A service company refurbishes small aluminium metering blocks in its regional workshops, and builds its own equipment. Each block gets a new insert, which now is pressed in, marked and measured by hand at three benches. Parts are missed, and the force is never checked. The company wants a rotary table assembly cell. One standing operator loads and unloads at one side, while the cell presses the insert flush and checks the force, marks the block with a round spot, and measures the insert's height.

The cell stands indoors on a workshop floor and is now and then rolled to another bay. The company's own fitters must reach the table's drive without lifting off the table. The site provides a light curtain with an 8-pole M12 plug.

The maker is a welding and machining shop. It has no milling machine with a rotary axis, and ten cells a year don't pay for forming dies.

| Need | Target or limit |
|---|---|
| Volume | 10 a year |
| Positions round the table | 12, to load ahead and add stations later |
| Block | 40 x 34 x 15 mm, corners R4; insert 3 mm proud |
| Payload at each position | 0.5 kg |
| Pressing force | at least 3 kN |
| Time for each part | at most 10 s |
| Return to a station | within ±0.1 mm |
| Height at which parts are set down | 900 to 1,150 mm |
| Floor space, with buttons | 1,700 x 1,600 mm |
| Height | 2,000 mm |
| Mass | 650 kg |
| Supply | 230 V single phase, 600 W; air at 0.5 MPa |
| Stop circuit | two channels, monitored, to EN ISO 13849-1 |

# The design

### What the brief asks of the machine

Twelve positions mean steps of 30 degrees. Three jobs differ greatly in force: pressing takes 3 kN, marking a short blow, measuring almost nothing. The press therefore decides the layout, and the table's inertia decides the drive.

### Keeping 3 kN off the table

| Option | Result |
|---|---|
| Press straight onto the table | The nest overhangs the drive flange by 291 mm. As a strip 300 mm wide and 15 thick, the table bends 3,000 x 291³ / (3 x 210,000 x 84,375) = 1.4 mm. |
| The same, with an anvil under the rim | The force passes through every nest, so twelve must be made as press tools. |
| **Carry the block to a press beside the table** | One hardened die. The force closes through four columns. It costs four slide strokes, about 2.5 s. |

I take the third. The nests sit at a radius of 440 mm on a 1,000 mm table, and the ram stands at 665 mm, so the slide moves 225 mm.

The table turns from the operator's side past the front to the press, then to the marker at 30 degrees and the height gauge at 60. Blocks return to the operator for unloading.

### Turning and holding the table

The steel table weighs 90 kg. With fixtures and payload, its inertia is about 17 kg m².

| Drive | Result |
|---|---|
| Air-driven table | Must absorb ½ x 17 x 0.92² = 7 J at a stop in every index |
| Servo motor and reducer | 3 arcminutes of backlash give 0.38 mm at the nest |
| **Barrel cam and roller turret** | 0.01 mm of play a side at 125 mm gives ±0.035 mm at the nest |

The cam wins. It moves one station in 270 degrees and holds for 90. Its flanks need a rotary machining axis, so cam and turret are bought as a matched set. The indexer's housing, shafts, gears and output flange are made here.

A 370 W brake motor drives through a 24:90 belt and 18:98 gears, 20.4:1 in all. At 33 Hz an index takes 1 s. The turret runs on a crossed roller bearing around a hollow fixed centre, which also carries the slide's inner post and lets its lines rise.

### Slide, grip and nests

A rodless cylinder lies on an aluminium beam between the centre and the press bed. Its 250 mm stroke leaves 12.5 mm at each end, so the shock absorbers set both positions. A ball rail guides the carriage, and a floating yoke keeps the cylinder from fighting the rail.

The nests turn endlessly, so I give them no hoses. A spring slide clamps each block. One fixed cylinder opens the clamp at the transfer; at the loading side, the block itself opens it by sliding down a coned pin.

| Motion | Needed | Available |
|---|---|---|
| Index | 2.9 rad/s² x 17 = 49 N m at the table, at most 10 N m at the cam | 46 N m rated at the cam; during an index the inverter allows about 18 |
| Transfer | about 3 kg x 4 m/s² = 12 N | 245 N |
| Lift | about 13 N | 86 N |
| Grip | 4.9 N of weight; 14.2 N with a stop from 0.4 m/s over 3 mm | 2 x 48 x 0.15 = 14.4 N of friction |
| Clamp opener | 11 N of spring | 42 N |
| Press | 3 kN | 0.5 x π x 100² / 4 = 3.9 kN |

### A press that stops on the block

The block ends the stroke, so the full force reaches it through the load cell. Two stop screws catch the ram 2 mm lower, over an empty die. Bed and crown are 40 mm steel. Across the crown's 90 mm bore, bending is about 3,927 x 310 / 4 / 61,300 = 5 MPa.

The ram follows two guide posts. Its joint to the cylinder floats 1 mm to each side, so that the cylinder doesn't side-load them. A rod lock holds it when air is lost.

### Materials and processes for ten a year

| Pieces | Material | Process and what it asks |
|---|---|---|
| Frame | S235 tube 50 x 50 x 2 | sawn and welded; straight cuts and mitres |
| Table, top plate | S235, nickel plated | laser cut, ground on both faces |
| Press bed, crown | S235, nickel plated | sawn from ground plate, milled from both sides |
| Indexer housing | cast iron | sand cast with one core, 1 degree of draft, bored from four sides |
| Flange, centre, cover, cartridge | C45 | turned; the cover's seats in one chucking |
| Camshaft, gears | 42CrMo4 | turned; teeth hobbed and induction hardened |
| Nests, clamp slides, fingers | C45, nickel plated | milled |
| Fixture bases, beam, carriage | 6061 | milled |
| Die shoe, ram plate | 7075 | milled from ground plate |
| Die, punch, stamp | O1 | milled or turned, then hardened and ground |
| Table hoods | stainless 304, 1.5 mm | laser cut, one bend, welded |
| Cabinet panels | DC01 | laser cut |
| Press guards | polycarbonate, 5 mm | routed |

Bearings, cylinders, valves, motor, sensors and controls are bought.

### Lines and the stop circuit

Air and signals for the slide rise through the fixed centre and reach the carriage in free loops. Mains and 24 V share the cabinet, but the terminal strip carries 24 V only.

The stop buttons and the press guard's switch open two contactors in series. The site's curtain opens the inverter's safe torque off and both channels of the dump valve. The motor brake and rod lock then close, while check valves keep lift and grip where they are.

### Building and servicing it

The frame is welded, painted and levelled first. Controls and valves go into the cabinet next. The indexer's housing and camshaft are assembled on the bench and set on a shimmed base plate. Pinion, motor and turret follow, then the cabinet's top plate, the back hood, the table and the fixtures. Clamp pins are pressed into their slides on a flat anvil before they reach the table, so no pressing force reaches its bearing. Then come the press bed and lower die, slide, press head, rear stations and panels.

The ram's bushes are bonded while they stand on their posts, and so take the posts' true spacing.

For service, twelve M5 side screws and one lid screw free the front and side hoods. They draw out from under the table and open the way to belt, brake, sensors and oil.

### Check against the brief

| Target | Verdict |
|---|---|
| 10 a year | Met: no forming dies; the cam's flanks are bought |
| 12 positions | Met |
| Block and insert | Met: pocket 40.3 x 34.3 mm; the punch drives the insert flush, and the load cell reads the force. The height gauge meets the insert 6 mm into its 12 mm stroke; the brief gives no tolerance for this height, so the company must be asked for one |
| 0.5 kg | To be tested: the grip only just holds if the absorbers stop the carriage over at least 3 mm; if a block slips, the fingers need rubber faces |
| 3 kN | Met: 3.9 kN before seal friction |
| 10 s | Missed: slide 2.5, press 2.0, lifts 1.2, grip and clamp 0.6, a cam turn with its start and stop 1.7; about 8 s. Reaching through the curtain stops the cell, so unloading, loading and restart add perhaps 4 s a part. Before release, a screen across the table must part the loading side from slide, press and both rear stations, with no reach to them through its gap for the nests, and the curtain must then stop only the table's motor: the 4 s fit into the 8 - 1.7 = 6.3 s for which the table stands |
| ±0.1 mm | To be tested: cam play gives ±0.035; errors of cam and bearing add to it |
| Set-down height | Met: 1,035 mm |
| Floor space | Met without the fence: about 1,540 x 1,435 mm; the fence may add at most 160 mm to the length and 165 mm to the width |
| Height | Met: 1,770 mm |
| 650 kg | To be weighed: estimated at 560 to 590 kg, which leaves 60 kg for fence and screen |
| 600 W | Met in continuous running: motor 350, 24 V supply 140 at its full 5 A, brake 20; about 510 W |
| Air at 0.5 MPa | Met: all forces above are at that pressure |
| Stop circuit | Two monitored channels; performance level to be assessed |
| Curtain plug | Met: panel socket at the back |
| Drive reached with the table on | Met for motor, brake, belt, pinion, sensors and oil; missed for cam, turret and main bearing, which need the table off. To ask the company: may its fitters lift the table for these three? |
| Rolled to another bay | Met: four castors of 300 kg, 5 mm off the floor when the cell stands on its feet |

Weak spots that remain:

- There is no overload clutch. Only the inverter's torque limit stops a jammed table. Before release, the load of a jam on cam and rollers, with the motor's run-on, must be worked out; if it passes the cam set's rating, the large pulley needs a slipping hub.
- At the motor's peak torque, the pinion's inner bearing carries 3.1 kN of its 3.75 kN static rating, a factor of 1.2. The inverter's limit must stay below that torque.
- A 2 J blow on an 8 mm face marks aluminium at most about 0.04 mm deep. Legibility needs a trial; if the spot is too faint, the stamp must get a smaller face.

### Open sides

The table has no fence and the press has an open entry window, so the cell must not run without the curtain. That closes only one side, and hands can reach the press from the others: before release, a fixed fence must close them and still let the hoods draw out. The model doesn't yet have this fence or the screen across the table, and its curtain still stops the whole cell.

design.py (build123d, millimetres) builds the pieces and their assembly, and ends with product, the parts list, where each made piece names the folder of its shop programs. Its other words: bodies: what moves as one, the first standing still; joins: how the copies of a body hold; joints: a tree, each at 0 in the pose drawn; stops: copies that meet at the end of a range; couples: gears, screws, belts and cables; followers: pushed along until they touch; springs: their two ends; cables: drawn only; order: each copy with the way it comes from, and how far; show: about six seconds of the product at work; pushed: stays until it is moved on; yearly: how many are made in a year; spec: the ratings, loads, sizes and flows of such a product; drives: what moves each axis; tools: tool points with their payload; tolerances: datums, sizes and fits that matter, by piece. Part 1 of 5:

FILE: design.py
"""Rotary table assembly cell: a twelve-station cam-indexed dial, a transfer slide, a side press and two rear stations."""

import functools
import math

from build123d import *


UP, DOWN, RIGHT, LEFT, BACK, FRONT = (0, 0, 1), (0, 0, -1), (1, 0, 0), (-1, 0, 0), (0, 1, 0), (0, -1, 0)
BASED = (Align.CENTER, Align.CENTER, Align.MIN)
COS30, TAN30 = math.cos(math.radians(30)), math.tan(math.radians(30))


def grid(xs, ys):
    return [(x, y) for x in xs for y in ys]


def corners(x, y):
    return grid((-x, x), (-y, y))


def polar(radius, angle):
    return radius * math.cos(math.radians(angle)), radius * math.sin(math.radians(angle))


def bolt_circle(diameter, count, start=0):
    return [polar(diameter / 2, start + 360 * k / count) for k in range(count)]


def at_x(x, points):
    return [(x, y, z) for y, z in points]


def at_y(y, points):
    return [(x, y, z) for x, z in points]


def at_z(z, points):
    return [(x, y, z) for x, y in points]


# Metric screws: coarse pitch, clearance hole, counterbore, cap head, button head, key
PITCH = {3: 0.5, 4: 0.7, 5: 0.8, 6: 1, 8: 1.25, 10: 1.5, 12: 1.75, 16: 2}
CLEARANCE = {3: 3.4, 4: 4.5, 5: 5.5, 6: 6.6, 8: 9, 10: 11, 12: 13.5, 16: 17.5}
COUNTERBORE = {3: 6.5, 4: 8, 5: 10, 6: 11, 8: 15, 10: 18, 12: 20, 16: 26}
CAP_HEAD = {3: (5.5, 2.5), 4: (7, 3), 5: (8.5, 4), 6: (10, 5), 8: (13, 6), 10: (16, 8), 12: (18, 10), 16: (24, 14)}
BUTTON_HEAD = {4: (7.6, 2.5), 5: (9.5, 3), 6: (10.5, 4), 8: (14, 5)}
HEX_HEAD = {10: (16, 6.4), 12: (18, 7.5)}
FLANGE_BOLT_HEAD = {10: (15, 9.2)}  # DIN 6921
HEAD_FLANGE = {6: (13.6, 1.2), 10: (22.3, 1.5)}  # diameter and rim: ISO 7380-2 M6, DIN 6921 M10
DRILL_POINT = 118
LEAD_IN = 0.5
PRESS_FIT = 0.02  # a hole for a pressed m6 pin is reamed this much under size
DIAMOND_PLAY = 0.03  # a diamond pin's head is this much under size; at 8 mm it takes up 0.1 of pitch either way
RIVET_NUT = {4: (6, 8.5), 5: (7, 9.5)}  # hole, and length as set

# Frame: a hexagon with one corner to the front, a rear extension and the press cabinet
TUBE, TUBE_WALL, TUBE_RADIUS = 50, 2, 4
HALF = TUBE / 2
HEX, CORNER = 528, 305
TIP, HEX_EDGE = CORNER + HEX * TAN30, HEX / COS30
FRAME_BOTTOM, FRAME_TOP, REAR = 110, 795, 810
LOW_Z, TOP_Z, LEG_Y = FRAME_BOTTOM + HALF, FRAME_TOP - HALF, CORNER - HALF
MID_Y = 510
CABINET_LEFT, CABINET_RIGHT, CABINET_TOP = 502, 898, 871
CABINET_X = (CABINET_LEFT + CABINET_RIGHT) / 2
INNER_X, OUTER_X = CABINET_LEFT + HALF, CABINET_RIGHT - HALF
BEARER_X = 200
PAD_T = 12
DECK_TOP, DECK_T, DECK_PADS = 970, 15, grid((0, INNER_X), (565, 735))
LEG = FRAME_TOP - FRAME_BOTTOM
CABINET_LEG = CABINET_TOP - TUBE - FRAME_BOTTOM
DECK_STUB = DECK_TOP - DECK_T - PAD_T - FRAME_TOP
SIDE_RAIL, CROSS_RAIL = 2 * (CORNER - TUBE), CABINET_LEFT + HEX - TUBE
SPINE_RAIL, REAR_RAIL = REAR - TUBE - CORNER, CABINET_LEFT - HALF
FRONT_RAIL, DIAGONAL, MITRES = (HEX - TUBE) / COS30, (HEX - TUBE - HALF) / COS30, (-60, 30)
FOOT_PLATE, FOOT_PLATE_T, STEM_AT, STEM_TOP = (180, 120), 10, (158, 96), 228
CASTOR_AT, CASTOR_HOLES, CASTOR_H, WHEEL_D, WHEEL_TRAIL = (40, 58), corners(28, 28), 95, 75, 24

# Cabinet panels and plates
PANEL_T, WALL_T = 1.5, 2
PANEL_INSET, OUTER_ROWS, INNER_ROWS = 18, (43, 355, 667), (90, 355, 590)
FRONT_LEG_HOLES = [(16, 43), (-7, 355), (-7, 611), (16, 667)]
RAIL_GAP = (TUBE + 2, LEG - TUBE - 2)
TOP_PLATE_T, TOP_PADS = 19, grid((-143, 7, 157), (-LEG_Y, LEG_Y))
TABLE = CABINET_TOP + PAD_T + TOP_PLATE_T
BASE_PLATE, BASE_PLATE_T, BASE_PADS = (450, 500), 11, corners(BEARER_X, 225)
BASE_SHIMS = 4  # they level the dial and set it to the height of the die

# Skirt: three hoods, each a bent wall with its share of the lid; the front and side hoods draw out from under the dial for service
SKIRT_T, SKIRT_TOP, SKIRT_BOTTOM, SKIRT_BEND, SKIRT_OPENING, SKIRT_PLAY = 1.5, 970, 778, 60, 940, 0.2
SKIRT_H = SKIRT_TOP - SKIRT_T - SKIRT_BOTTOM
SKIRT_SCREWS, SKIRT_SCREW_Z, SKIRT_SLOT = (75, 305, 535), 786, (11, 6)
SKIRT_SEAM, SKIRT_REAR_SEAM_X = 3, 75  # seams and slots take up the scatter of the welded frame
SKIRT_TAB_T, SKIRT_TAB_SCREW = 4, (-510, -278)
SKIRT_FRONT, SKIRT_SIDE = (HEX_EDGE - SKIRT_SEAM, 603), (570, 2 * CORNER)
SKIRT_BACK, SKIRT_BACK_H, SKIRT_BACK_X, SKIRT_BACK_SCREW_Z = (644, 365), 171, 497, TABLE - TOP_PLATE_T / 2

# Dial and fixtures
DIAL_D, DIAL_T, DIAL_TOP, DIAL_BORE = 1000, 15, 1000, 176
STATIONS, NEST_R = 12, 440
STEP = 360 / STATIONS
DIAL_SCREWS, DIAL_DOWEL = bolt_circle(280, 6), [polar(138, 75)]
FIXTURE, FIXTURE_T = (110, 75), 20
FIXTURE_SCREWS = corners(45, 27)
FIXTURE_DOWELS, FIXTURE_PIN, FIXTURE_PIN_SEAT = [(-25, 27), (15, -27)], (5, 40), 10  # a round pin and a diamond pin
# The workpiece has corners of R4, and an insert in its middle that stands 3 proud until the press drives it flush
PART, PART_H, POCKET_DEPTH = (40, 34), 15, 5
POCKET, POCKET_R, POCKET_LEAD_IN = (PART[0] + 0.3, PART[1] + 0.3), 3.5, 1
SLIDE, SLIDE_W, SLIDE_T, SLIDE_PLAY = (-105, 45), 32, 10, 0.1
TAIL_PIN_X, JAW_PIN_X, PIN_D, CLAMP_STROKE, CLAMP_PULL = -95, -23, 8, 6, 5
ANCHOR, WINDOW, WINDOW_W = (-8, 2), (-8, 32), 13
SPRING = dict(wire=0.8, outer=8, active_coils=13, free_length=38, fitted_length=WINDOW[1] - ANCHOR[1])

# Indexer, heights from the underside of its housing
INDEXER_Z = FRAME_TOP - TUBE + PAD_T + BASE_SHIMS + BASE_PLATE_T
HOUSING_X, HOUSING_Y, HOUSING_H = 170, (-195, 175), 186
HOUSING_FOOT_Y, HOUSING_FOOT_T, HOUSING_FLOOR, HOUSING_WALL, DRAFT = (-235, 215), 18, 12, 10, 1
CAVITY_X, CAST_X, BOSS_LEFT, BOSS_RIGHT, COVER_BOSS = 154, 176, -143, 148, 128
HUB_D, HUB_BORE, LUG_HOLES = 132, 76, grid((-209,), (33, 125, 150)) + grid((189,), (33, 53))
HOUSING_SCREWS, HOUSING_DOWELS = grid((-130, 130), (-216, 196)), [(-95, -216), (95, 196)]
LID_T, LID_SCREWS = 15, grid((-155, 155), (-177, 157))
RING_BORE, RING_SPLIT, RING_D, RING_T, RING_Z = 90, 149, 210, 25, 171
INNER_SCREWS, OUTER_SCREWS = bolt_circle(112, 12), bolt_circle(187, 12)
FLANGE_D, FLANGE_T, FLANGE_BORE = 298, 25, 156
FLANGE_Z = DIAL_TOP - DIAL_T - FLANGE_T - INDEXER_Z
FLANGE_RECESS = RING_Z + RING_T - FLANGE_Z
TURRET_T, TURRET_SCREWS, TURRET_DOWEL = 15, bolt_circle(250, 6, 30), [(120, 0)]
ROLLER_R, ROLLER_D, ROLLER_W, ROLLER_PLAY = 125, 26, 12, 0.01  # in the dwell two rollers straddle the ground rib, and hold the nests within 0.04
FLANK_RELIEF, RELIEF_RATE = 0.02, 0.01  # the rib thins by this much a side as the dial gathers speed, and wedges in again as it stops
CAM_D, CAM_ROOT, CAM_L, DWELL = 100, 76, 120, 90
CAM_Y, SHAFT_Z = -ROLLER_R * math.cos(math.radians(STEP / 2)), 121
SHAFT_D, KEY_W, KEY_H, KEY_DEPTH = 32, 10, 8, 5
KEY_L, CAM_KEYS = 50, (-100, 0)
MODULE, WHEEL_TEETH, PINION_TEETH, BACKLASH = 1, 98, 18, 0.06
WHEEL_X, WHEEL_W, PINION_X = -138, 20, (-143, -115)
PINION_Y = CAM_Y + MODULE * (WHEEL_TEETH + PINION_TEETH) / 2
TAPER_BORE, TAPER_D, TAPER_W, SUPPORT_RING = 25, 52, 16.25, (35, 2)  # 30205, DIN 988 S
BALL_BORE, BALL_D, BALL_W = 15, 35, 11
PINION_SPACER = 25
PINION_BEARINGS = (PINION_X[0] - BALL_W, PINION_X[0] - 2 * BALL_W - PINION_SPACER)
CARTRIDGE_D, CARTRIDGE_X, CARTRIDGE_FLANGE, CARTRIDGE_FLANGE_T, CARTRIDGE_SCREWS = 45, (-200, -141), 76, 6, bolt_circle(62, 3, 30)
COVER_SPIGOT, COVER_D, COVER_T, COVER_SCREWS = 104, 132, 14, bolt_circle(118, 4, 45)
DRIVE_PLATE_T, DRIVE_PLATE_Y, DRIVE_PLATE_H = 12, (-190, 325), 144
CAM_O_RING, PINION_O_RING, O_RING_CORD, O_RING_GROOVE = 57, 40, 2.5, (3.3, 2)
BEARING_SHIM, CLIP_GROOVE = 0.5, (12, (PINION_BEARINGS[1] - 1.35, PINION_BEARINGS[1]))  # DIN 988, DIN 6799
CIRCLIP_GROOVE = (37, (PINION_BEARINGS[1] - 1.8, PINION_BEARINGS[1] - 0.2))  # DIN 472
DRIVE_PLATE_SCREWS = grid((-162,), (-45, 45)) + grid((95, 140), (-55, 55))
BELT_PITCH, BELT_W, SMALL_TEETH, LARGE_TEETH, PULLEY_X = 5, 15, 24, 90, -207
MOTOR_Y, MOTOR_PILOT, MOTOR_SCREWS, BELT_TAKE_UP = 258, 70, bolt_circle(85, 4, 45), 4  # IEC 71 B14
GUARD_Y, GUARD_H, GUARD_DEPTH, GUARD_POSTS = (-148, 310), 158, 55, grid((40, 190), (-64, 64))
GUARD_RIM = GUARD_DEPTH + PANEL_T - 0.5
SENSOR_X, HOME_Y = 194, 60
SENSOR_SEATS = [(CAM_Y, 43), (HOME_Y, 157)]
FILLER_AT, SIGHT_GLASS_AT = (-10, 150), (-10, SHAFT_Z - 16)  # the oil covers the lowest rollers of the camshaft's bearings, and stays under the seals
DRAIN_AT = (110, 90)  # in the floor, over a hole in the base plate

# Transfer, heights from the top of the dial
BEAM_X, BEAM_Y, BEAM_Z, BEAM_NOTCH = (-32, 540), (-75, -55), (72, 125), (60, 110)
BEAM_MID = sum(BEAM_Y) / 2
POST_W, POST_Y, POST_FOOT_Z = 64, (-75, -45), (-10, 5)
POST_SCREWS, POST_FOOT_SCREWS = grid((-18, 18), (BEAM_MID,)), corners(22, 30)
END_POST_X, END_POST_SCREWS = (506, 540), grid((514, 531), (BEAM_MID,))
RODLESS_X, RODLESS_Y, RODLESS_TOP = (28, 452), (-80, -37), 178
RODLESS_SCREWS = grid((36, 50, 430, 444), (BEAM_MID,))
SLIDER_X, SLIDER_Z, RODLESS_STROKE, RODLESS_PISTON, SLIDER_TONGUE, YOKE_FLOAT = 128, 152, 250, 105, (70, 6), 1.5
SLIDER_SCREWS = [(SLIDER_X + x, SLIDER_Z + z) for x, z in corners(35, 9)]
RAIL_X, RAIL_Z, RAIL_SCREWS = (70, 480), 91, range(95, 480, 60)  # size 15 ball rail
BLOCKS_X, BLOCK_SCREWS, BLOCK_SINK = (105, 215), corners(13, 13), 4.2
CARRIAGE_X, CARRIAGE_Y, CARRIAGE_Z = (70, 316), (-27, -17), (72, 172)
STRIKER_X, STOP_Y, STOP_Z, STOP_BLOCKS_X = 170, -36, 117, (148, 417)
HOSE_BLOCK_BACK, HOSE_BLOCK_SCREWS = 15, [(140, 143), (140, 160)]
LIFT_X, LIFT_Z, GRIPPER_X, GRIPPER_Z = 282, 109, 330, 72
FINGER_SCREWS, JAW_OPEN, JAW_T, JAW_STROKE = grid((400, 409), (GRIPPER_Z,)), 13, 8, 5
JAW_H, FINGER_T, FINGER_RIB = 10, 6, 2
OPENER_AT, OPENER_SCREWS = (292, -54, 43), grid((160, 200), (BEAM_MID,))

# Guided cylinders: width, thickness, length, bore, stroke, half pitch of the mounting holes
LIFT_CYLINDER, OPENER_CYLINDER, MARKER_CYLINDER = (64, 34, 63, 16, 30, 13), (58, 26, 39, 12, 10, 11), (58, 34, 185, 20, 50, 12)
TOOL_PLATE_T, TOOL_PLATE_GAP, TOOL_SCREWS, TOOL_DOWELS = 8, 5, grid((-11, 11), (0,)), [(-18, -9), (18, 9)]
TOOL_FACE = TOOL_PLATE_T + TOOL_PLATE_GAP

# Press
PRESS_X, PLATEN, PLATEN_T = 665, (320, 370), 40
TRANSFER_STROKE = PRESS_X - NEST_R
COLUMN_D, COLUMN_H, COLUMNS = 45, 310, corners(135, 155)
COLUMN_SEAT, COLUMN_SPIGOT, COLUMN_THREAD, CYLINDER_PILOT = (30, 5), (29.8, 4), (16, 32), 90
BED_TOP = TABLE + PLATEN_T
CROWN_Z = BED_TOP + COLUMN_H
CROWN_TOP = CROWN_Z + PLATEN_T
BED_SCREWS = corners(85, 160)
BED_DOWELS = [(30, -160), (10, 160)]
DIE_SET, SHOE_T, RAM_T, RAM_Z, RAM_TRAVEL = (230, 250), 45, 40, 1120, 100
SHOE_SCREWS, SHOE_DOWELS = corners(45, 105), [(-15, -105), (20, 105)]
GUIDES, GUIDE_D, GUIDE_L, BUSH_D, BUSH_L, GUIDE_FIT = [(88, -90), (-88, 90)], 25, 300, 35, 70, 0.05
BUSH_SEAT = BUSH_D + 0.15  # the bushes are bonded in while they stand on their posts, and so take the posts' pitch
HARD_STOPS, HARD_STOP_D, HARD_STOP_H, STOP_THREAD = [(-88, -90), (88, 90)], 25, 100, (12, 30)
TOOL_BLOCK, DIE_BLOCK_T, HOLDER_T, TOOL_BLOCK_SCREWS = (135, 100), 40, 30, corners(56, 39)
TOOL_BLOCK_DOWELS = [(-30, -39), (20, 39)]
DIE, DIE_T, PUNCH, PUNCH_T, PUNCH_NOSE, ROOT_RADIUS = (100, 60), 13, (130, 96), 22, 8, 0.5
DIE_PAD, DIE_GUTTER = (PART[0] - 7, PART[1] - 7), 1  # the workpiece lies on the pad, clear of the pocket's root
# The workpiece ends the stroke and takes the whole force. The stop screws catch the ram only over an empty die, past its lower switch.
OVERTRAVEL = 2
RAM_LOW = BED_TOP + SHOE_T + DIE_BLOCK_T + DIE_T - POCKET_DEPTH + PART_H - OVERTRAVEL + PUNCH_NOSE + PUNCH_T + HOLDER_T
RAM_RANGE = (RAM_LOW - RAM_Z, RAM_LOW - RAM_Z + RAM_TRAVEL)
TOOL_INSERT_SCREWS, TOOL_INSERT_DOWELS = [(-37, -16), (37, 16)], [(-37, 16), (37, -12)]
TOOL_DOWEL_HOLE = 8.05  # ground, so that die and punch lift off their pins
CELL_D, CELL_T, ROD_THREAD = 80, 40, 20
FLOAT_HEAD, FLOAT_NECK, FLOAT_WEB, FLOAT_SIDE, FLOAT_END = 40, 26, 20, 1, 0.2  # the rod's floating joint, with its play to each side and along it
TIE_RODS = corners(44.5, 44.5)  # four M10 on the 89 square of a 100 mm bore
TIE_ROD_CLIPS = (130, 213)
LOCK, LOCK_H, BARREL_D, BARREL_TOP, END_CAP, END_CAP_T, ADJUSTER_H = 140, 43, 106, 360, 120, 25, 43
ADJUSTER_TOP = BARREL_TOP + END_CAP_T + ADJUSTER_H
# The piston returns against the adjuster's screw; with that backed out it meets its own end cap while the ram is still 2 under the crown.
PRESS_STROKE, PISTON_T, BORE_TOP, ADJUSTER_THREAD, ADJUSTER_SET = 125, 30, 305, 24, 2
PANE_T, PANE_Z = 5, (TABLE + 8, CROWN_TOP - 7)
PANE_SCREWS, PANE_WINDOW = (-110, 110), (-50, 88, 1190)
PANE_POST, PANE_POST_H, PANE_POST_SCREWS, PANE_POST_HOLE = (20, 30), 90, grid((0,), (-8, 8)), 78
BED_CABLE_HOLES, TOP_CABLE_HOLE, CELL_GROOVE = grid((-50,), (-160, 160)), (600, 220), 6
TOP_LEADS = [(-4, 0, 5), (4, 4, 4), (3, -5, 4)]  # place and diameter in the top grommet
REGULATOR_AT, REGULATOR_SCREWS = (122, 20), grid((-26, 26), (8,))
GUARD_SWITCH_AT, GUARD_SWITCH_SCREWS = (-85, -176), grid((-11, 11), (0,))

# Marking station, heights of the arm and the marker from the floor
PILLAR_AT, PILLAR, PILLAR_H, PILLAR_FOOT_T = (865, 250), 70, 683, 15
PILLAR_SCREWS, PILLAR_FOOT_SCREWS = corners(22, 22), grid((-55, 22), (-44, 44))
MOUNT_W, MOUNT_H, MOUNT_SCREWS = 60, 310, grid((0,), (30, 190, 280))
ARM, ARM_WALL, ARM_L, ARM_END_T, ARM_Z = (80, 160), 3, 268, 12, 1380
ARM_SCREWS = grid((0,), (-40, 40))
NOSE_W, NOSE_T, NOSE_Z, NOSE_R = 86, 25, (-165, 78), 28
MARKER_X, MARKER_Z, MARKER_KNOB_X = 437, 1215, 58
STAMP_AT, STAMP_DROP, STAMP_TOE, STAMP_L = (-41, -2), 77, 15, 22  # from the cylinder's axis: the mark falls beside the insert
IMPACT_D, IMPACT_L, IMPACT_NOSE, HAMMER_D, HAMMER_L, HAMMER_STROKE, ANVIL_Z = 20, 115, 16, 16, 46, 50, (-20, 9)
MARKER_BOX_Z, MARKER_BOX_SCREWS = 607, grid((0,), (-60, 60))

# Rear box and probe station
PROFILE, PROFILE_CORE, BOX_X, BOX_Y, BOX_POST_H = 30, 6.8, (-15, 395), (525, 795), 285
PROFILE_SLOT = [(15, 4.1), (12.8, 4.1), (12.8, 8.2), (10, 8.2), (6, 4.2)]
BOX_TOP, BOX_LID_T, BOX_PANE_T, PANE_GRIP = DECK_TOP + BOX_POST_H + PROFILE, 4, 6, 7.7
LID_CABLE_HOLE = (210, 600)
BOX_LID_SCREWS = grid(BOX_X, (600, 720))
GUSSET, GUSSET_HOLE = 50, 34
PROBE_AT = polar(NEST_R, 2 * STEP)
PROBE_X, PROBE_Z, PROBE_POST, PROBE_POST_Y, PROBE_POST_H, PROBE_ARM_H = 175, 1140, 40, 570, 179, 45
PROBE_POST_SCREWS = grid((0,), (-10, 10))
LID_UNITS, LID_UNIT_SCREWS = [(180, 660), (240, 660), (293, 660), (358, 660)], grid((0,), (-32, 32))

# Controls: width, height and depth of each unit, and its place on the mounting plate
MOUNTING_PLATE, MOUNTING_Z, MOUNTING_SCREWS = (600, 450), 475, corners(LEG_Y, 200)
DIN_RAILS, DIN_RAIL_L, DIN_RAIL_SCREWS = [(-30, 125), (-30, -100)], 400, (-190, 190)  # EN 60715, 35 x 7.5
CONTROLS = {"Breaker": ((36, 85, 72), [(-205, 125)]), "Contactor": ((45, 68, 80), [(-160, 125), (-112, 125)]),
            "Brake rectifier": ((23, 80, 60), [(-72, 125)]), "Power supply": ((40, 125, 113), [(-30, 125)]),
            "Fuse block": ((25, 70, 60), [(12, 125)]), "Safety relay": ((23, 100, 115), [(45, 125), (75, 125)]),
            "Earth terminal": ((18, 50, 47), [(-219, -100)]), "PLC": ((182, 90, 86), [(-115, -100)]), "Terminal strip": ((170, 100, 58), [(85, -100)])}
INVERTER, INVERTER_AT, INVERTER_SCREWS = (68, 128, 108), (213, 25), grid((0,), (-71, 71))
BUTTONS, BUTTON_HOLE, SWITCH_PANEL_T, SWITCH_WINDOW = grid((0, -110, -60, 70), (655,)), 22.5, 3, ((-135, 105), (625, 685))
EARTH_STUD_AT = (-60, 150)
GROMMET_AT, GROMMET_HOLE, GLAND_AT, SOCKET_AT, EARTH_AT, PLUG_AT = (135, 580), 80, (60, 120), (110, 120), (-219, -190), (760, 600, 25)
ENTRY_LEADS = [(5 * way - 32.5, (-10, 2)[way % 2], d) for way, d in enumerate((7, 5, 4, 4, 4, 6, 4, 4, 4, 4, 4, 4, 6, 6))] + [(8, 22, 9), (-8, 22, 6)]
MANIFOLD_AT, MANIFOLD_SCREWS = (-90, 420), corners(82, 25)
AIR_UNIT_AT, AIR_UNIT_SCREWS = (-100, 115), grid((-45, 45), (0,))
SAFETY_VALVE_AT, SAFETY_VALVE = (100, 350), (76, 60, 50)
VALVES, VALVE_PORTS, THROTTLED, THROTTLE_H = range(-60, 61, 24), (9, 24), 5, 22  # the last valve, that of the rod lock, needs no speed controllers
G_EIGHTH = (9.7, 0.907)  # G1/8
# The operator loads at the flat left side, and has stop, start and reset under that edge
OPERATOR_AT, OPERATOR_BOX, OPERATOR_SCREWS, OPERATOR_BUTTONS = (50, 740), (136, 68, 53), grid((-56, 56), (20,)), grid((34, -4, -38), (0,))


# ---------------------------------------------------------------- features

def toward(point, way):
    return Plane(origin=point, z_dir=way).location


def block(xs, ys, zs, mode=Mode.ADD):
    with Locations((sum(xs) / 2, sum(ys) / 2, sum(zs) / 2)):
        Box(xs[1] - xs[0], ys[1] - ys[0], zs[1] - zs[0], mode=mode)


def about(width, middle=0):
    return middle - width / 2, middle + width / 2


def rounds(points, way, diameter, length, mode=Mode.ADD):
    with Locations(*[toward(p, way) for p in points]):
        Cylinder(diameter / 2, length, align=BASED, mode=mode)


def holes(points, way, diameter, depth):
    rounds(points, way, diameter, depth, Mode.SUBTRACT)


def drilled(points, way, diameter, depth):
    """Blind holes that end in the drill's point."""
    holes(points, way, diameter, depth)
    with Locations(*[toward(Vector(p) + Vector(way) * depth, way) for p in points]):
        Cone(diameter / 2, 0, diameter / 2 / math.tan(math.radians(DRILL_POINT / 2)), align=BASED, mode=Mode.SUBTRACT)


def tapped(points, way, size, depth):
    """Blind threads, drilled three pitches deeper."""
    drilled(points, way, round(size - PITCH[size], 1), depth + 3 * PITCH[size])
    holes(points, way, size, depth)


def counterbored(points, way, size, through, sink=None):
    holes(points, way, CLEARANCE[size], through)
    holes(points, way, COUNTERBORE[size], sink or size + 1)


def lead_in(points, way, diameter, size):
    with Locations(*[toward(p, way) for p in points]):
        Cone(diameter / 2 + size, diameter / 2, size, align=BASED, mode=Mode.SUBTRACT)


def outline(points, plane=Plane.XY):
    """A polygon; a third number rounds that corner."""
    with BuildSketch() as sketch:
        with BuildLine():
            Polyline(*[p[:2] for p in points], close=True)
        make_face()
        for x, y, radius in (p for p in points if len(p) > 2):
            fillet(sketch.vertices().sort_by_distance((x, y, 0))[0], radius)
    return plane * sketch.sketch


def prism(points, thickness, plane=Plane.XY, mode=Mode.ADD, taper=0):
    extrude(outline(points, plane), amount=thickness, dir=plane.z_dir, mode=mode, taper=taper)


def oblong(xs, ys, radius=0):
    return [(x, y, radius) if radius else (x, y) for x, y in ((xs[0], ys[0]), (xs[1], ys[0]), (xs[1], ys[1]), (xs[0], ys[1]))]


def slab(size, thickness, radius=0, z=0, mode=Mode.ADD):
    prism(oblong(about(size[0]), about(size[1]), radius), thickness, Plane.XY.offset(z), mode)


def slots(points, length, width, depth, plane=Plane.XY, mode=Mode.SUBTRACT):
    with BuildSketch(plane) as sketch:
        with Locations(*points):
            SlotOverall(length, width)
    extrude(sketch.sketch, amount=depth, dir=plane.z_dir, mode=mode)


def hexagon(across_flats, length, plane=Plane.XY, mode=Mode.ADD):
    prism(bolt_circle(across_flats / COS30, 6), length, plane, mode)


def turned(profile, mode=Mode.ADD):
    """Revolves (diameter, z) points about Z."""
    revolve(outline([(d / 2, z, *radius) for d, z, *radius in profile], Plane.XZ), Axis.Z, mode=mode)


def ring(bore, outside, width):
    with BuildPart() as part:
        turned([(bore, 0), (outside, 0), (outside, width), (bore, width)])
    return part.part


def keyway(width, height, zs):
    block((0, height), about(width), zs, Mode.SUBTRACT)


def gear(teeth, zs):
    """Involute teeth of 20 degrees, the first one on +X."""
    pitch = MODULE * teeth / 2
    base, root, tip = pitch * math.cos(math.radians(20)), pitch - 1.25 * MODULE, pitch + MODULE
    involute = lambda r: math.tan(math.acos(base / r)) - math.acos(base / r)
    half = lambda r: math.degrees((math.pi * MODULE / 2 - BACKLASH) / (2 * pitch) + involute(pitch) - involute(max(r, base)))
    radii = (max(root, base), pitch, tip)
    with BuildSketch(Plane.XY.offset(zs[0])) as sketch:
        edges = []
        for k in range(teeth):
            a, b = 360 * k / teeth, 360 * (k + 1) / teeth
            for side in (-1, 1):
                edges.append(Edge.make_three_point_arc(*[polar(r, a + side * half(r)) for r in radii]))
                if root < base:
                    edges.append(Edge.make_line(polar(root, a + side * half(root)), polar(base, a + side * half(base))))
            edges.append(Edge.make_three_point_arc(polar(tip, a - half(tip)), polar(tip, a), polar(tip, a + half(tip))))
            edges.append(Edge.make_line(polar(root, a + half(root)), polar(root, b - half(root))))
        add(Face(Wire.combine(edges, 1e-5)[0]))
    extrude(sketch.sketch, amount=zs[1] - zs[0], dir=UP)


# ---------------------------------------------------------------- standard parts

@functools.cache
def make_screw(standard, size, length):
    if standard == "ISO4017":
        return make_bolt(size, length)
    if standard == "DIN6921":
        return make_flange_bolt(size, length)
    cap = standard == "ISO4762"
    (head, key), height = (CAP_HEAD if cap else BUTTON_HEAD)[size], size if cap else 0.55 * size
    crown = [(head, 0.9 * height), (0.9 * head, height)] if cap else [(head, 0.15 * height), (0.8 * head, 0.65 * height), (0.45 * head, height)]
    with BuildPart() as part:
        turned([(0, -length), (size - 1, -length), (size, LEAD_IN - length), (size, 0), (head, 0), *crown, (0, height)])
        if standard == "ISO7380-2":
            rounds([(0, 0, 0)], UP, *HEAD_FLANGE[size])
        hexagon(key, height, Plane.XY.offset(0.45 * height), Mode.SUBTRACT)
    return part.part


def make_bolt(size, length):
    with BuildPart() as part:
        turned([(0, -length), (size - 1, -length), (size, LEAD_IN - length), (size, 0), (0, 0)])
        hexagon(*HEX_HEAD[size])
    return part.part


def make_flange_bolt(size, length):
    (across_flats, height), (flange, rim) = FLANGE_BOLT_HEAD[size], HEAD_FLANGE[size]
    with BuildPart() as part:
        turned([(0, -length), (size - 1, -length), (size, LEAD_IN - length), (size, 0), (flange, 0), (flange, rim), (size, 2.5 * rim), (0, 2.5 * rim)])
        hexagon(across_flats, height)
    return part.part


def make_set_screw():
    with BuildPart() as part:
        turned([(0, -6), (3.8, -6), (5, -5.4), (5, 0), (0, 0)])
        hexagon(2.5, 2.3, Plane.XY.offset(-2.3), Mode.SUBTRACT)
    return part.part


def make_nut(size, across_flats, height):
    with BuildPart() as part:
        hexagon(across_flats, height)
        holes([(0, 0, 0)], UP, size, height)
    return part.part


def make_dowel(diameter, length):
    with BuildPart() as part:
        Cylinder(diameter / 2, length, align=BASED)
        chamfer(part.edges().filter_by(GeomType.CIRCLE), 0.6)
    return part.part


def make_diamond_pin(diameter, length, shank=None):
    """Its shank, the lower half unless given, is pressed in. The head is relieved along X, so that it takes up an error in the pitch of the holes."""
    shank = shank or length / 2
    head, land, waist = diameter - DIAMOND_PLAY, diameter / 16, 0.35 * diameter
    with BuildPart() as part:
        turned([(0, 0), (diameter - 1, 0), (diameter, LEAD_IN), (diameter, shank), (head, shank), (head, length - 1), (head - 1, length), (0, length)])
        for side in (-1, 1):
            prism([(side * land, -head / 2), (side * diameter, -head / 2), (side * diameter, head / 2), (side * land, head / 2), (side * waist, 0)],
                  length - shank, Plane.XY.offset(shank), Mode.SUBTRACT)
    return part.part


def make_rivet_nut(size):
    """As set, with its bulge behind the wall."""
    hole, length = RIVET_NUT[size]
    with BuildPart() as part:
        turned([(size + 0.6, 0), (hole, 0), (hole, -TUBE_WALL), (hole + 2.4, -TUBE_WALL), (hole + 2.4, -3.5), (hole, -3.5), (hole, -length), (size, -length),
                (size, -3.5), (size + 0.6, -3.5)])
    return part.part


def make_e_clip():
    with BuildPart() as part:
        add(ring(12, 23, 1.3))
        prism([(0, -5), (12, -5), (12, 5), (0, 5)], 1.3, mode=Mode.SUBTRACT)
    return part.part


def make_circlip():
    with BuildPart() as part:
        add(ring(30, CIRCLIP_GROOVE[0], 1.5))
        block((0, 20), about(8), (0, 1.5), Mode.SUBTRACT)
    return part.part


def make_key(width, height, length):
    with BuildPart() as part:
        slots([(0, 0)], length, width, height, mode=Mode.ADD)
    return part.part


# ---------------------------------------------------------------- frame

def tube_section(plane, size=(TUBE, TUBE), wall=TUBE_WALL, radius=TUBE_RADIUS):
    with BuildSketch(plane) as sketch:
        RectangleRounded(*size, radius)
        RectangleRounded(size[0] - 2 * wall, size[1] - 2 * wall, radius - wall, mode=Mode.SUBTRACT)
    return sketch.sketch


def leg(length, front=(), back=(), left=(), right=()):
    """An upright tube, with holes for the panels' rivet nuts."""
    with BuildPart() as part:
        extrude(tube_section(Plane.XY), amount=length)
        for points, way in ((at_y(-HALF, front), BACK), (at_y(HALF, back), FRONT), (at_x(-HALF, left), RIGHT), (at_x(HALF, right), LEFT)):
            if points:
                holes(points, way, RIVET_NUT[4][0], TUBE_WALL)
    return part.part


def rail(length, mitres=(0, 0), skirt_holes=()):
    """A tube along X, with mitred ends and holes for the skirt's rivet nuts."""
    with BuildPart() as part:
        extrude(tube_section(Plane.YZ.offset(-TUBE)), amount=length + 2 * TUBE)
        split(bisect_by=Plane((0, 0, 0), z_dir=polar(1, -mitres[0])), keep=Keep.TOP)
        split(bisect_by=Plane((length, 0, 0), z_dir=polar(1, -mitres[1])), keep=Keep.BOTTOM)
        if skirt_holes:
            holes(at_y(HALF, skirt_holes), FRONT, RIVET_NUT[5][0], TUBE_WALL)
    return part.part


def make_leg():
    return leg(LEG)


def make_front_leg():
    return leg(LEG - TUBE)


def make_middle_leg():
    return leg(LEG - 2 * TUBE)


def make_rear_leg():
    return leg(LEG, back=grid((0,), INNER_ROWS[::2]))


def make_deck_stub():
    return leg(DECK_STUB)


def make_cabinet_leg():
    return leg(CABINET_LEG, front=grid((HALF - PANEL_INSET,), OUTER_ROWS), right=grid((PANEL_INSET - HALF,), OUTER_ROWS))


MOUNTING_ROWS = [(0, MOUNTING_Z - FRAME_BOTTOM + z) for _, z in MOUNTING_SCREWS[:2]]


def make_cabinet_front_leg():
    return leg(CABINET_LEG, front=FRONT_LEG_HOLES, left=grid((PANEL_INSET - HALF,), INNER_ROWS), right=MOUNTING_ROWS)


def make_cabinet_back_leg():
    return leg(CABINET_LEG, back=grid((PANEL_INSET - HALF,), INNER_ROWS), left=grid((HALF - PANEL_INSET,), INNER_ROWS), right=MOUNTING_ROWS)


def make_side_rail():
    return rail(SIDE_RAIL)


def make_cross_rail():
    return rail(CROSS_RAIL)


def make_spine_rail():
    return rail(SPINE_RAIL)


def make_rear_rail():
    return rail(REAR_RAIL)


def make_bearer():
    return rail(2 * CORNER)


def make_cabinet_sill():
    return rail(OUTER_X - INNER_X - TUBE)


def make_cabinet_header():
    return rail(CABINET_RIGHT - CABINET_LEFT)


def make_low_diagonal():
    return rail(DIAGONAL, MITRES)


def make_top_diagonal():
    return rail(DIAGONAL, MITRES, [(s - TUBE * COS30, SKIRT_SCREW_Z - TOP_Z) for s in SKIRT_SCREWS])


def make_left_rail():
    station = shifted(OPERATOR_SCREWS, (SIDE_RAIL / 2 + OPERATOR_AT[0], OPERATOR_AT[1] - TOP_Z))
    return rail(SIDE_RAIL, skirt_holes=[(s - TUBE, SKIRT_SCREW_Z - TOP_Z) for s in SKIRT_SCREWS] + station)


def make_front_right_rail():
    return rail(FRONT_RAIL, MITRES, [(HEX_EDGE + SKIRT_PLAY / 2 - s - TUBE * COS30, SKIRT_SCREW_Z - TOP_Z) for s in SKIRT_SCREWS])


def make_front_left_rail():
    return mirror(make_front_right_rail(), Plane.XY)


def make_pad():
    with BuildPart() as part:
        slab((TUBE, TUBE), PAD_T, TUBE_RADIUS)
        holes([(0, 0, 0)], UP, 10, PAD_T)
    return part.part


def make_foot_plate():
    with BuildPart() as part:
        prism(oblong((0, FOOT_PLATE[0]), (0, FOOT_PLATE[1]), TUBE_RADIUS), FOOT_PLATE_T)
        holes([(*STEM_AT, 0)], UP, 16, FOOT_PLATE_T)
        holes([(CASTOR_AT[0] + x, CASTOR_AT[1] + y, 0) for x, y in CASTOR_HOLES], UP, 6, FOOT_PLATE_T)
    return part.part


def make_levelling_foot():
    with BuildPart() as part:
        turned([(0, 0), (75, 0), (75, 5), (30, 18), (16, 18), (16, STEM_TOP - 1), (14, STEM_TOP), (0, STEM_TOP)])
        hexagon(24, 12, Plane.XY.offset(18))
    return part.part


def make_castor_fork():
    axle = WHEEL_D / 2 - CASTOR_H
    with BuildPart() as part:
        slab((72, 72), 3, 5, z=-3)
        rounds([(0, 0, -3)], DOWN, 46, 12)
        prism([(18, -13), (-20, -13), (-WHEEL_TRAIL - 10, axle - 9, 7), (-WHEEL_TRAIL + 8, axle - 9, 7)], 36, Plane.YZ.offset(-18))
        block(about(30), (-60, 30), (-CASTOR_H, -16), Mode.SUBTRACT)
        rounds([(-21, -WHEEL_TRAIL, axle)], RIGHT, 10, 42)
        holes(at_z(0, CASTOR_HOLES), DOWN, CLEARANCE[6], 3)
    return part.part


def make_castor_wheel():
    with BuildPart() as part:
        turned([(10.1, -14.5), (24, -14.5), (30, -6), (54, -6), (58, -13), (WHEEL_D, -13, 5), (WHEEL_D, 13, 5), (58, 13), (54, 6), (30, 6), (24, 14.5), (10.1, 14.5)])
    return part.part


# Foot plates: the corner that each lies under, and the ways that its two sides run
FOOT_CORNERS = [((-HEX, -CORNER), 0, 90), ((-HEX, CORNER), 0, -90), ((CABINET_RIGHT, -CORNER), 180, 90), ((INNER_X + HALF, REAR), 270, 180),
                ((-HALF, REAR), 0, -90), ((CABINET_RIGHT, CORNER), 180, 270), ((CABINET_LEFT, -CORNER), 90, 0), ((0, -TIP), 30, 120)]


def under_plates(point):
    return [tuple(Vector(at) + Vector(polar(point[0], a)) + Vector(polar(point[1], b)))[:2] for at, a, b in FOOT_CORNERS]


STEMS, CASTORS = under_plates(STEM_AT), under_plates(CASTOR_AT)[:4]


# ---------------------------------------------------------------- panels, plates and skirt

WIDE = CABINET_RIGHT - CABINET_X
FRONT_PANEL_SCREWS = [(HALF - WIDE + x, z) for x, z in FRONT_LEG_HOLES] + grid((WIDE - PANEL_INSET,), OUTER_ROWS)
BACK_PANEL_SCREWS = grid((PANEL_INSET - WIDE,), INNER_ROWS) + grid((WIDE - PANEL_INSET,), OUTER_ROWS)
DOOR_SCREWS = grid(about(2 * (CORNER - PANEL_INSET)), OUTER_ROWS)
WALL_SCREWS = grid(about(2 * (CORNER - PANEL_INSET)), INNER_ROWS)
REAR_PANEL_SCREWS = grid((0, INNER_X), INNER_ROWS[::2])
PANEL_H = CABINET_TOP + PAD_T - FRAME_BOTTOM - 1


def shifted(points, by):
    return [(x + by[0], y + by[1]) for x, y in points]


def make_front_panel():
    step = HEX + 2 - CABINET_X
    with BuildPart() as part:
        prism([(step, 0, 2), (WIDE + 2, 0, 2), (WIDE + 2, PANEL_H, 2), (step, PANEL_H, 2), (step, RAIL_GAP[1], 2), (-WIDE - 2, RAIL_GAP[1], 2),
               (-WIDE - 2, RAIL_GAP[0], 2), (step, RAIL_GAP[0], 2)], PANEL_T)
        holes(at_z(0, FRONT_PANEL_SCREWS), UP, 5, PANEL_T)
    return part.part


def make_back_panel():
    step = TUBE + 2 - WIDE
    with BuildPart() as part:
        prism([(step, 0, 2), (WIDE + 2, 0, 2), (WIDE + 2, PANEL_H, 2), (-WIDE, PANEL_H, 2), (-WIDE, LEG + 4, 2), (step, LEG + 4, 2), (step, RAIL_GAP[1], 2),
               (-WIDE, RAIL_GAP[1], 2), (-WIDE, RAIL_GAP[0], 2), (step, RAIL_GAP[0], 2)], PANEL_T)
        holes(at_z(0, BACK_PANEL_SCREWS), UP, 5, PANEL_T)
        holes([(*GLAND_AT, 0)], UP, 12.5, PANEL_T)
        holes([(*SOCKET_AT, 0)], UP, 16.5, PANEL_T)
    return part.part


def make_control_door():
    """It is screwed on, and has no hinges."""
    with BuildPart() as part:
        prism(oblong(about(2 * CORNER), (0, PANEL_H), 2), PANEL_T)
        holes(at_z(0, DOOR_SCREWS), UP, 5, PANEL_T)
        prism(oblong(*SWITCH_WINDOW, 6), PANEL_T, mode=Mode.SUBTRACT)
        slots(grid((150,), [*range(110, 171, 15), *range(520, 581, 15)]), 120, 6, PANEL_T)  # vents
    return part.part


def make_switch_panel():
    """Welded in behind the door's window, so that the door comes off without wires."""
    with BuildPart() as part:
        prism(oblong(about(SIDE_RAIL - 2), (SWITCH_WINDOW[1][0] - 20, CABINET_LEG), 2), SWITCH_PANEL_T)
        holes(at_z(0, BUTTONS), UP, BUTTON_HOLE, SWITCH_PANEL_T)
    return part.part


def make_valve_wall():
    with BuildPart() as part:
        prism(oblong(about(2 * CORNER), RAIL_GAP, 2), WALL_T)
        holes(at_z(0, WALL_SCREWS), UP, 5, WALL_T)
        holes(at_z(0, shifted(MANIFOLD_SCREWS, MANIFOLD_AT) + shifted(AIR_UNIT_SCREWS, AIR_UNIT_AT) + shifted(AIR_UNIT_SCREWS, SAFETY_VALVE_AT)), UP, RIVET_NUT[4][0], WALL_T)
        holes([(*GROMMET_AT, 0)], UP, GROMMET_HOLE, WALL_T)
    return part.part


def make_bulkhead():
    with BuildPart() as part:
        prism(oblong(about(SIDE_RAIL - 2), (RAIL_GAP[1] + 1, PANEL_H), 2), WALL_T)
    return part.part


def make_rear_panel():
    with BuildPart() as part:
        prism(oblong((-HALF, INNER_X + HALF), (HALF, LEG - HALF), 2), PANEL_T)
        holes(at_z(0, REAR_PANEL_SCREWS), UP, 5, PANEL_T)
    return part.part


def make_cabinet_floor():
    with BuildPart() as part:
        slab((2 * WIDE - TUBE, 2 * CORNER - TUBE), PANEL_T)
        for x, y in corners(WIDE - HALF, LEG_Y):
            prism(oblong(about(TUBE + 8, x), about(TUBE + 8, y), 3), PANEL_T, mode=Mode.SUBTRACT)
        holes([(x - CABINET_X, y, 0) for x, y in STEMS if x > INNER_X], UP, 20, PANEL_T)
        holes([(*EARTH_STUD_AT, 0)], UP, CLEARANCE[4], PANEL_T)  # kept free of paint
    return part.part


def make_mounting_plate():
    with BuildPart() as part:
        slab(MOUNTING_PLATE, WALL_T, 3)
        prism(oblong(about(GROMMET_HOLE, GROMMET_AT[0]), about(110, MOUNTING_PLATE[1] / 2), 10), WALL_T, mode=Mode.SUBTRACT)
        holes(at_z(0, MOUNTING_SCREWS), UP, 5, WALL_T)
        holes(at_z(0, [(x + s, y) for x, y in DIN_RAILS for s in DIN_RAIL_SCREWS] + shifted(INVERTER_SCREWS, INVERTER_AT) + [EARTH_AT]), UP, RIVET_NUT[4][0], WALL_T)
    return part.part


def make_top_plate():
    press, left = (PRESS_X - CABINET_X, 0), SKIRT_BACK_X + SKIRT_T - CABINET_X
    with BuildPart() as part:
        prism(oblong((left, WIDE + 4), about(2 * CORNER + 3), 3), TOP_PLATE_T)
        counterbored(at_z(TOP_PLATE_T, TOP_PADS), DOWN, 10, TOP_PLATE_T, 10)
        holes(at_z(0, shifted(BED_SCREWS, press)), UP, 10, TOP_PLATE_T)
        holes(at_z(0, shifted(BED_DOWELS, press)), UP, 8 - PRESS_FIT, TOP_PLATE_T)
        holes(at_z(0, shifted(PILLAR_FOOT_SCREWS, (PILLAR_AT[0] - CABINET_X, PILLAR_AT[1]))), UP, 8, TOP_PLATE_T)
        holes(at_z(0, shifted(BED_CABLE_HOLES, press)), UP, 12, TOP_PLATE_T)
        holes(at_z(0, shifted([TOP_CABLE_HOLE], (-CABINET_X, 0))), UP, 20, TOP_PLATE_T)
        tapped([(left, TIP - SKIRT_BACK_X * TAN30 - s, TOP_PLATE_T / 2) for s in SKIRT_SCREWS], RIGHT, 5, 12)
    return part.part


def make_base_plate():
    with BuildPart() as part:
        slab(BASE_PLATE, BASE_PLATE_T, 10)
        holes([(0, 0, 0)], UP, 200, BASE_PLATE_T)
        holes([(*DRAIN_AT, 0)], UP, 40, BASE_PLATE_T)
        holes(at_z(0, BASE_PADS), UP, 12.5, BASE_PLATE_T)
        holes(at_z(0, HOUSING_SCREWS), UP, 12, BASE_PLATE_T)
        holes(at_z(0, HOUSING_DOWELS), UP, 8, BASE_PLATE_T)
    return part.part


def make_shim_pack():
    with BuildPart() as part:
        slab((TUBE, TUBE), BASE_SHIMS, 3)
        slots([(HALF, 0)], TUBE + 13, 13, BASE_SHIMS)
    return part.part


def make_deck():
    with BuildPart() as part:
        prism(oblong((BOX_X[0] - PROFILE / 2, INNER_X + HALF), (BOX_Y[0] - PROFILE / 2, REAR), 2), DECK_T)
        holes(at_z(0, DECK_PADS), UP, 12.5, DECK_T)
        counterbored(at_z(0, grid(BOX_X, BOX_Y) + shifted(PROBE_POST_SCREWS, (PROBE_X, PROBE_POST_Y))), UP, 8, DECK_T)
    return part.part


def skirt_wall(legs, height, screw_z, screwed_legs=2):
    """Two faces of the hexagon in one bent strip. The inner corner lies on Y, which runs down from the top edge."""
    t, bent = SKIRT_T, Rot(0, -SKIRT_BEND, 0)
    end = Vector(polar(legs[1], SKIRT_BEND))
    with BuildPart() as part:
        prism([(-legs[0], 0), (-legs[0], -t), (t * TAN30, -t, 2 * t), tuple(end + Vector(polar(t, SKIRT_BEND - 90)))[:2], tuple(end)[:2], (0, 0, t)], height, Plane.XZ.offset(-height))
        for face, side in ((Plane.XY, -1), (Plane(bent), 1))[:screwed_legs]:
            slots([(side * s, SKIRT_TOP - t - screw_z) for s in SKIRT_SCREWS], *SKIRT_SLOT, 4 * t, face.offset(-2 * t))
    return part.part


def make_skirt_front():
    return skirt_wall(SKIRT_FRONT, SKIRT_H, SKIRT_SCREW_Z)

def make_skirt_side():
    return skirt_wall(SKIRT_SIDE, SKIRT_H, SKIRT_SCREW_Z)


def make_skirt_back():
    return skirt_wall(SKIRT_BACK, SKIRT_BACK_H, SKIRT_BACK_SCREW_Z, 1)


LID_SIDE, LID_TIP, LID_PRESS_Y = HEX + SKIRT_T, TIP + SKIRT_T / COS30, -PLATEN[1] / 2 - 12
LID_DECK_X, LID_DECK_Y = BOX_X[0] - PROFILE / 2 - SKIRT_SEAM, BOX_Y[0] - PROFILE / 2 - SKIRT_SEAM


def lid_edge(x):
    return LID_TIP - abs(x) * TAN30


def lid_sector(points, screws=()):
    with BuildPart() as part:
        prism(points, SKIRT_T)
        holes([(0, 0, 0)], UP, SKIRT_OPENING, SKIRT_T)
        if screws:
            holes(at_z(0, screws), UP, 7, SKIRT_T)
    return part.part


def make_skirt_lid():
    seam = shifted([(0, 0), (-LID_SIDE, -lid_edge(LID_SIDE))], polar(SKIRT_SEAM, -30))
    return lid_sector([(0, -LID_TIP, 3), (LID_SIDE, -lid_edge(LID_SIDE), 3), (LID_SIDE, LID_PRESS_Y, 3), (0, LID_PRESS_Y), *seam])


def make_skirt_side_lid():
    return lid_sector([(-LID_SIDE, -lid_edge(LID_SIDE)), (0, 0), (SKIRT_REAR_SEAM_X, 0), (SKIRT_REAR_SEAM_X, LID_DECK_Y, 2), (LID_DECK_X, LID_DECK_Y, 2),
                       (LID_DECK_X, lid_edge(LID_DECK_X), 2), (-LID_SIDE, lid_edge(LID_SIDE), 3)], [SKIRT_TAB_SCREW])


def make_skirt_back_lid():
    left, right, front = SKIRT_REAR_SEAM_X + SKIRT_SEAM, SKIRT_BACK_X + SKIRT_T, LID_PRESS_Y + SKIRT_SEAM
    return lid_sector([(left, front), (right, front), (right, lid_edge(right), 3), ((LID_TIP - LID_DECK_Y) / TAN30, LID_DECK_Y), (left, LID_DECK_Y, 2)])


def make_skirt_tab():
    """Welded under the front lid; the side lid is screwed down on it."""
    with BuildPart() as part:
        prism([(-12, 10, 3), (-12, -14, 3), (25, -40, 3), (45, -10, 3), (15, 10, 3)], SKIRT_TAB_T)
        holes([(0, 0, 0)], UP, 5, SKIRT_TAB_T)
    return part.part


# ---------------------------------------------------------------- indexer

CARTRIDGE_HOLES = [(PINION_Y - across, up) for up, across in CARTRIDGE_SCREWS]


def housing_body(stock=0):
    """The outside as cast, drafted from the underside."""
    with BuildPart() as part:
        prism(oblong(about(2 * CAST_X), HOUSING_Y, 12), HOUSING_H + 2 * stock, Plane.XY.offset(-stock), taper=DRAFT)
        prism(oblong(about(2 * CAST_X - 4), HOUSING_FOOT_Y, 20), HOUSING_FOOT_T + 2 + stock, Plane.XY.offset(-stock), taper=DRAFT)
        for y, side, rib in zip(HOUSING_Y, (-1, 1), (145, 46)):
            toe = HOUSING_FOOT_T + 2
            prism([(y - side * 2, toe - 1), (y + side * 4, toe - 1), (y - side * 2, toe + 5)], 2 * HOUSING_X - 20, Plane.YZ.offset(10 - HOUSING_X))
            prism(oblong(about(22), about(50, y + side * 6), 6), rib, Plane.XY.offset(toe - 1), taper=1.5)
    return part.part


def housing_room(stock=0):
    """The oil room round the hub, with the bearing bosses standing into it."""
    top = HOUSING_H + stock
    with BuildPart() as part:
        prism(oblong(about(2 * CAVITY_X), (HOUSING_Y[0] + HOUSING_WALL, HOUSING_Y[1] - HOUSING_WALL), 40), top - HOUSING_FLOOR, Plane.XY.offset(HOUSING_FLOOR), taper=DRAFT)
        fillet(part.edges().group_by(Axis.Z)[0], 5)
        hub_top = RING_Z + (12 if stock else 0)
        turned([(0, 0), (HUB_D + 30, 0), (HUB_D + 30, HOUSING_FLOOR), (HUB_D, HOUSING_FLOOR, 5), (HUB_D, hub_top), (0, hub_top)], Mode.SUBTRACT)
        slots([((CAM_Y + PINION_Y) / 2, SHAFT_Z)], PINION_Y - CAM_Y + 76, 76, 20, Plane.YZ.offset(BOSS_LEFT - 20))
        holes([(BOSS_RIGHT, CAM_Y, SHAFT_Z)], RIGHT, COVER_BOSS, 20)
    return part.part


def make_indexer_housing():
    body, room = housing_body(), housing_room()
    with BuildPart() as part:
        add(body)
        block(about(2 * HOUSING_X), (-300, 300), (0, HOUSING_H), Mode.INTERSECT)
        add(room, mode=Mode.SUBTRACT)
        rounds([(0, 0, RING_Z)], UP, RING_BORE - 0.02, 8)
        holes([(0, 0, 0)], UP, HUB_BORE, HOUSING_H)
        # bearing and cover seats
        holes([(-HOUSING_X, CAM_Y, SHAFT_Z)], RIGHT, TAPER_D, 30)
        holes([(HOUSING_X, CAM_Y, SHAFT_Z)], LEFT, COVER_SPIGOT, 42)
        holes([(-HOUSING_X, PINION_Y, SHAFT_Z)], RIGHT, CARTRIDGE_D, 30)
        lead_in([(-HOUSING_X, CAM_Y, SHAFT_Z)], RIGHT, TAPER_D, LEAD_IN)
        lead_in([(-HOUSING_X, PINION_Y, SHAFT_Z)], RIGHT, CARTRIDGE_D, 3 * LEAD_IN)  # for the O-ring
        lead_in([(HOUSING_X, CAM_Y, SHAFT_Z)], LEFT, COVER_SPIGOT, 3 * LEAD_IN)  # for the O-ring
        # feet
        holes(at_z(0, HOUSING_SCREWS), UP, CLEARANCE[12], 30)
        holes(at_z(HOUSING_FOOT_T, HOUSING_SCREWS), UP, 24, 5)
        holes(at_z(0, HOUSING_DOWELS), UP, 8 - PRESS_FIT, 30)
        holes(at_x(-12, LUG_HOLES), RIGHT, 8, 24)  # for lifting and clamping
        # threads
        tapped(at_z(HOUSING_H, LID_SCREWS), DOWN, 8, 18)
        tapped(at_z(RING_Z, INNER_SCREWS), DOWN, 8, 18)
        tapped(at_x(-HOUSING_X, shifted(DRIVE_PLATE_SCREWS, (0, SHAFT_Z))), RIGHT, 6, 10)
        tapped(at_x(-HOUSING_X, shifted(CARTRIDGE_HOLES, (0, SHAFT_Z))), RIGHT, 6, 14)
        tapped(at_x(HOUSING_X, shifted(COVER_SCREWS, (CAM_Y, SHAFT_Z))), LEFT, 6, 13)
        tapped(at_x(HOUSING_X, [(y + s, z) for y, z in SENSOR_SEATS for s in (-14, 14)]), LEFT, 5, 11)
        holes(at_x(HOUSING_X, [FILLER_AT, SIGHT_GLASS_AT]), LEFT, 16, 22)
        holes([(*DRAIN_AT, 0)], UP, 16, HOUSING_FLOOR)
    return part.part


def make_housing_lid():
    """It lies well above the oil, on liquid gasket."""
    with BuildPart() as part:
        prism(oblong(about(2 * HOUSING_X - 1), (HOUSING_Y[0] + 3, HOUSING_Y[1] - 3), 8), LID_T)
        holes([(0, 0, 0)], UP, FLANGE_D + 2, LID_T)
        holes(at_z(0, LID_SCREWS), UP, CLEARANCE[8], LID_T)
    return part.part


FLANGE_PROFILE = [(RING_D + 1, 0), (FLANGE_D - 2, 0), (FLANGE_D, 1), (FLANGE_D, FLANGE_T - 1), (FLANGE_D - 2, FLANGE_T), (DIAL_BORE - 0.1, FLANGE_T),
                  (DIAL_BORE - 0.1, FLANGE_T + 3.5), (DIAL_BORE - 1, FLANGE_T + 4), (FLANGE_BORE, FLANGE_T + 4), (FLANGE_BORE, FLANGE_RECESS),
                  (RING_D, FLANGE_RECESS), (RING_D, LEAD_IN)]


def make_output_flange():
    with BuildPart() as part:
        turned(FLANGE_PROFILE)
        holes(at_z(0, DIAL_SCREWS + OUTER_SCREWS + TURRET_SCREWS), UP, 8, FLANGE_T)
        holes(at_z(0, DIAL_DOWEL), UP, 10 - PRESS_FIT, FLANGE_T)
        holes(at_z(0, TURRET_DOWEL), UP, 8 - PRESS_FIT, FLANGE_T)
    return part.part


CENTRE_H = DIAL_TOP + POST_FOOT_Z[0] - INDEXER_Z - RING_Z - RING_T
CENTRE_PROFILE = [(56, -6), (RING_BORE - 1, -6), (RING_BORE - 0.04, -5.5), (RING_BORE - 0.04, 0), (146, 0), (146, CENTRE_H - 1), (144, CENTRE_H), (58, CENTRE_H), (56, CENTRE_H - 1)]


def make_fixed_centre():
    with BuildPart() as part:
        turned(CENTRE_PROFILE)
        counterbored(at_z(CENTRE_H, INNER_SCREWS), DOWN, 8, CENTRE_H)
        tapped(at_z(CENTRE_H, POST_FOOT_SCREWS), DOWN, 6, 12)
    return part.part


def make_main_bearing_inner():
    with BuildPart() as part:
        turned([(RING_BORE + 1.2, 0), (RING_SPLIT - 1, 0), (RING_SPLIT - 1, 6), (RING_SPLIT + 12, RING_T / 2), (RING_SPLIT - 1, RING_T - 6), (RING_SPLIT - 1, RING_T),
                (RING_BORE + 1.2, RING_T), (RING_BORE, RING_T - 0.6), (RING_BORE, 0.6)])
        holes(at_z(0, INNER_SCREWS), UP, CLEARANCE[8], RING_T)
    return part.part


def make_main_bearing_outer():
    with BuildPart() as part:
        turned([(RING_SPLIT - 0.9, 0), (RING_D, 0), (RING_D, RING_T - 1), (RING_D - 2, RING_T), (RING_SPLIT - 0.9, RING_T), (RING_SPLIT - 0.9, RING_T - 6),
                (RING_SPLIT + 12.1, RING_T / 2), (RING_SPLIT - 0.9, 6)])
        counterbored(at_z(0, OUTER_SCREWS), UP, 8, RING_T)
    return part.part


def make_roller_turret():
    """The turret of the matched cam set, with its twelve needle-bearing followers."""
    followers = bolt_circle(2 * ROLLER_R, STATIONS, STEP / 2)
    with BuildPart() as part:
        turned([(RING_D + 0.05, 0), (280, 0), (280, TURRET_T), (RING_D + 0.05, TURRET_T)])
        rounds(at_z(0, followers), DOWN, 14, 1)
        rounds(at_z(-1, followers), DOWN, ROLLER_D, ROLLER_W)
        counterbored(at_z(0, TURRET_SCREWS), UP, 8, TURRET_T)
        holes(at_z(0, TURRET_DOWEL), UP, 8, TURRET_T)
    return part.part


def dial_angle(cam_angle):
    """Modified sine: one station for each turn of the cam, which stands in mid-dwell at 0."""
    turns, rest = divmod(cam_angle - DWELL / 2, 360)
    t = min(rest / (360 - DWELL), 1)
    if 1 / 8 < t < 7 / 8:
        s = 2 + math.pi * t - 9 / 4 * math.sin(math.pi / 3 + 4 * math.pi * t / 3)
    else:
        s = 4 * round(t) + math.pi * t - math.sin(4 * math.pi * t) / 4
    return STEP * (turns + s / (4 + math.pi))
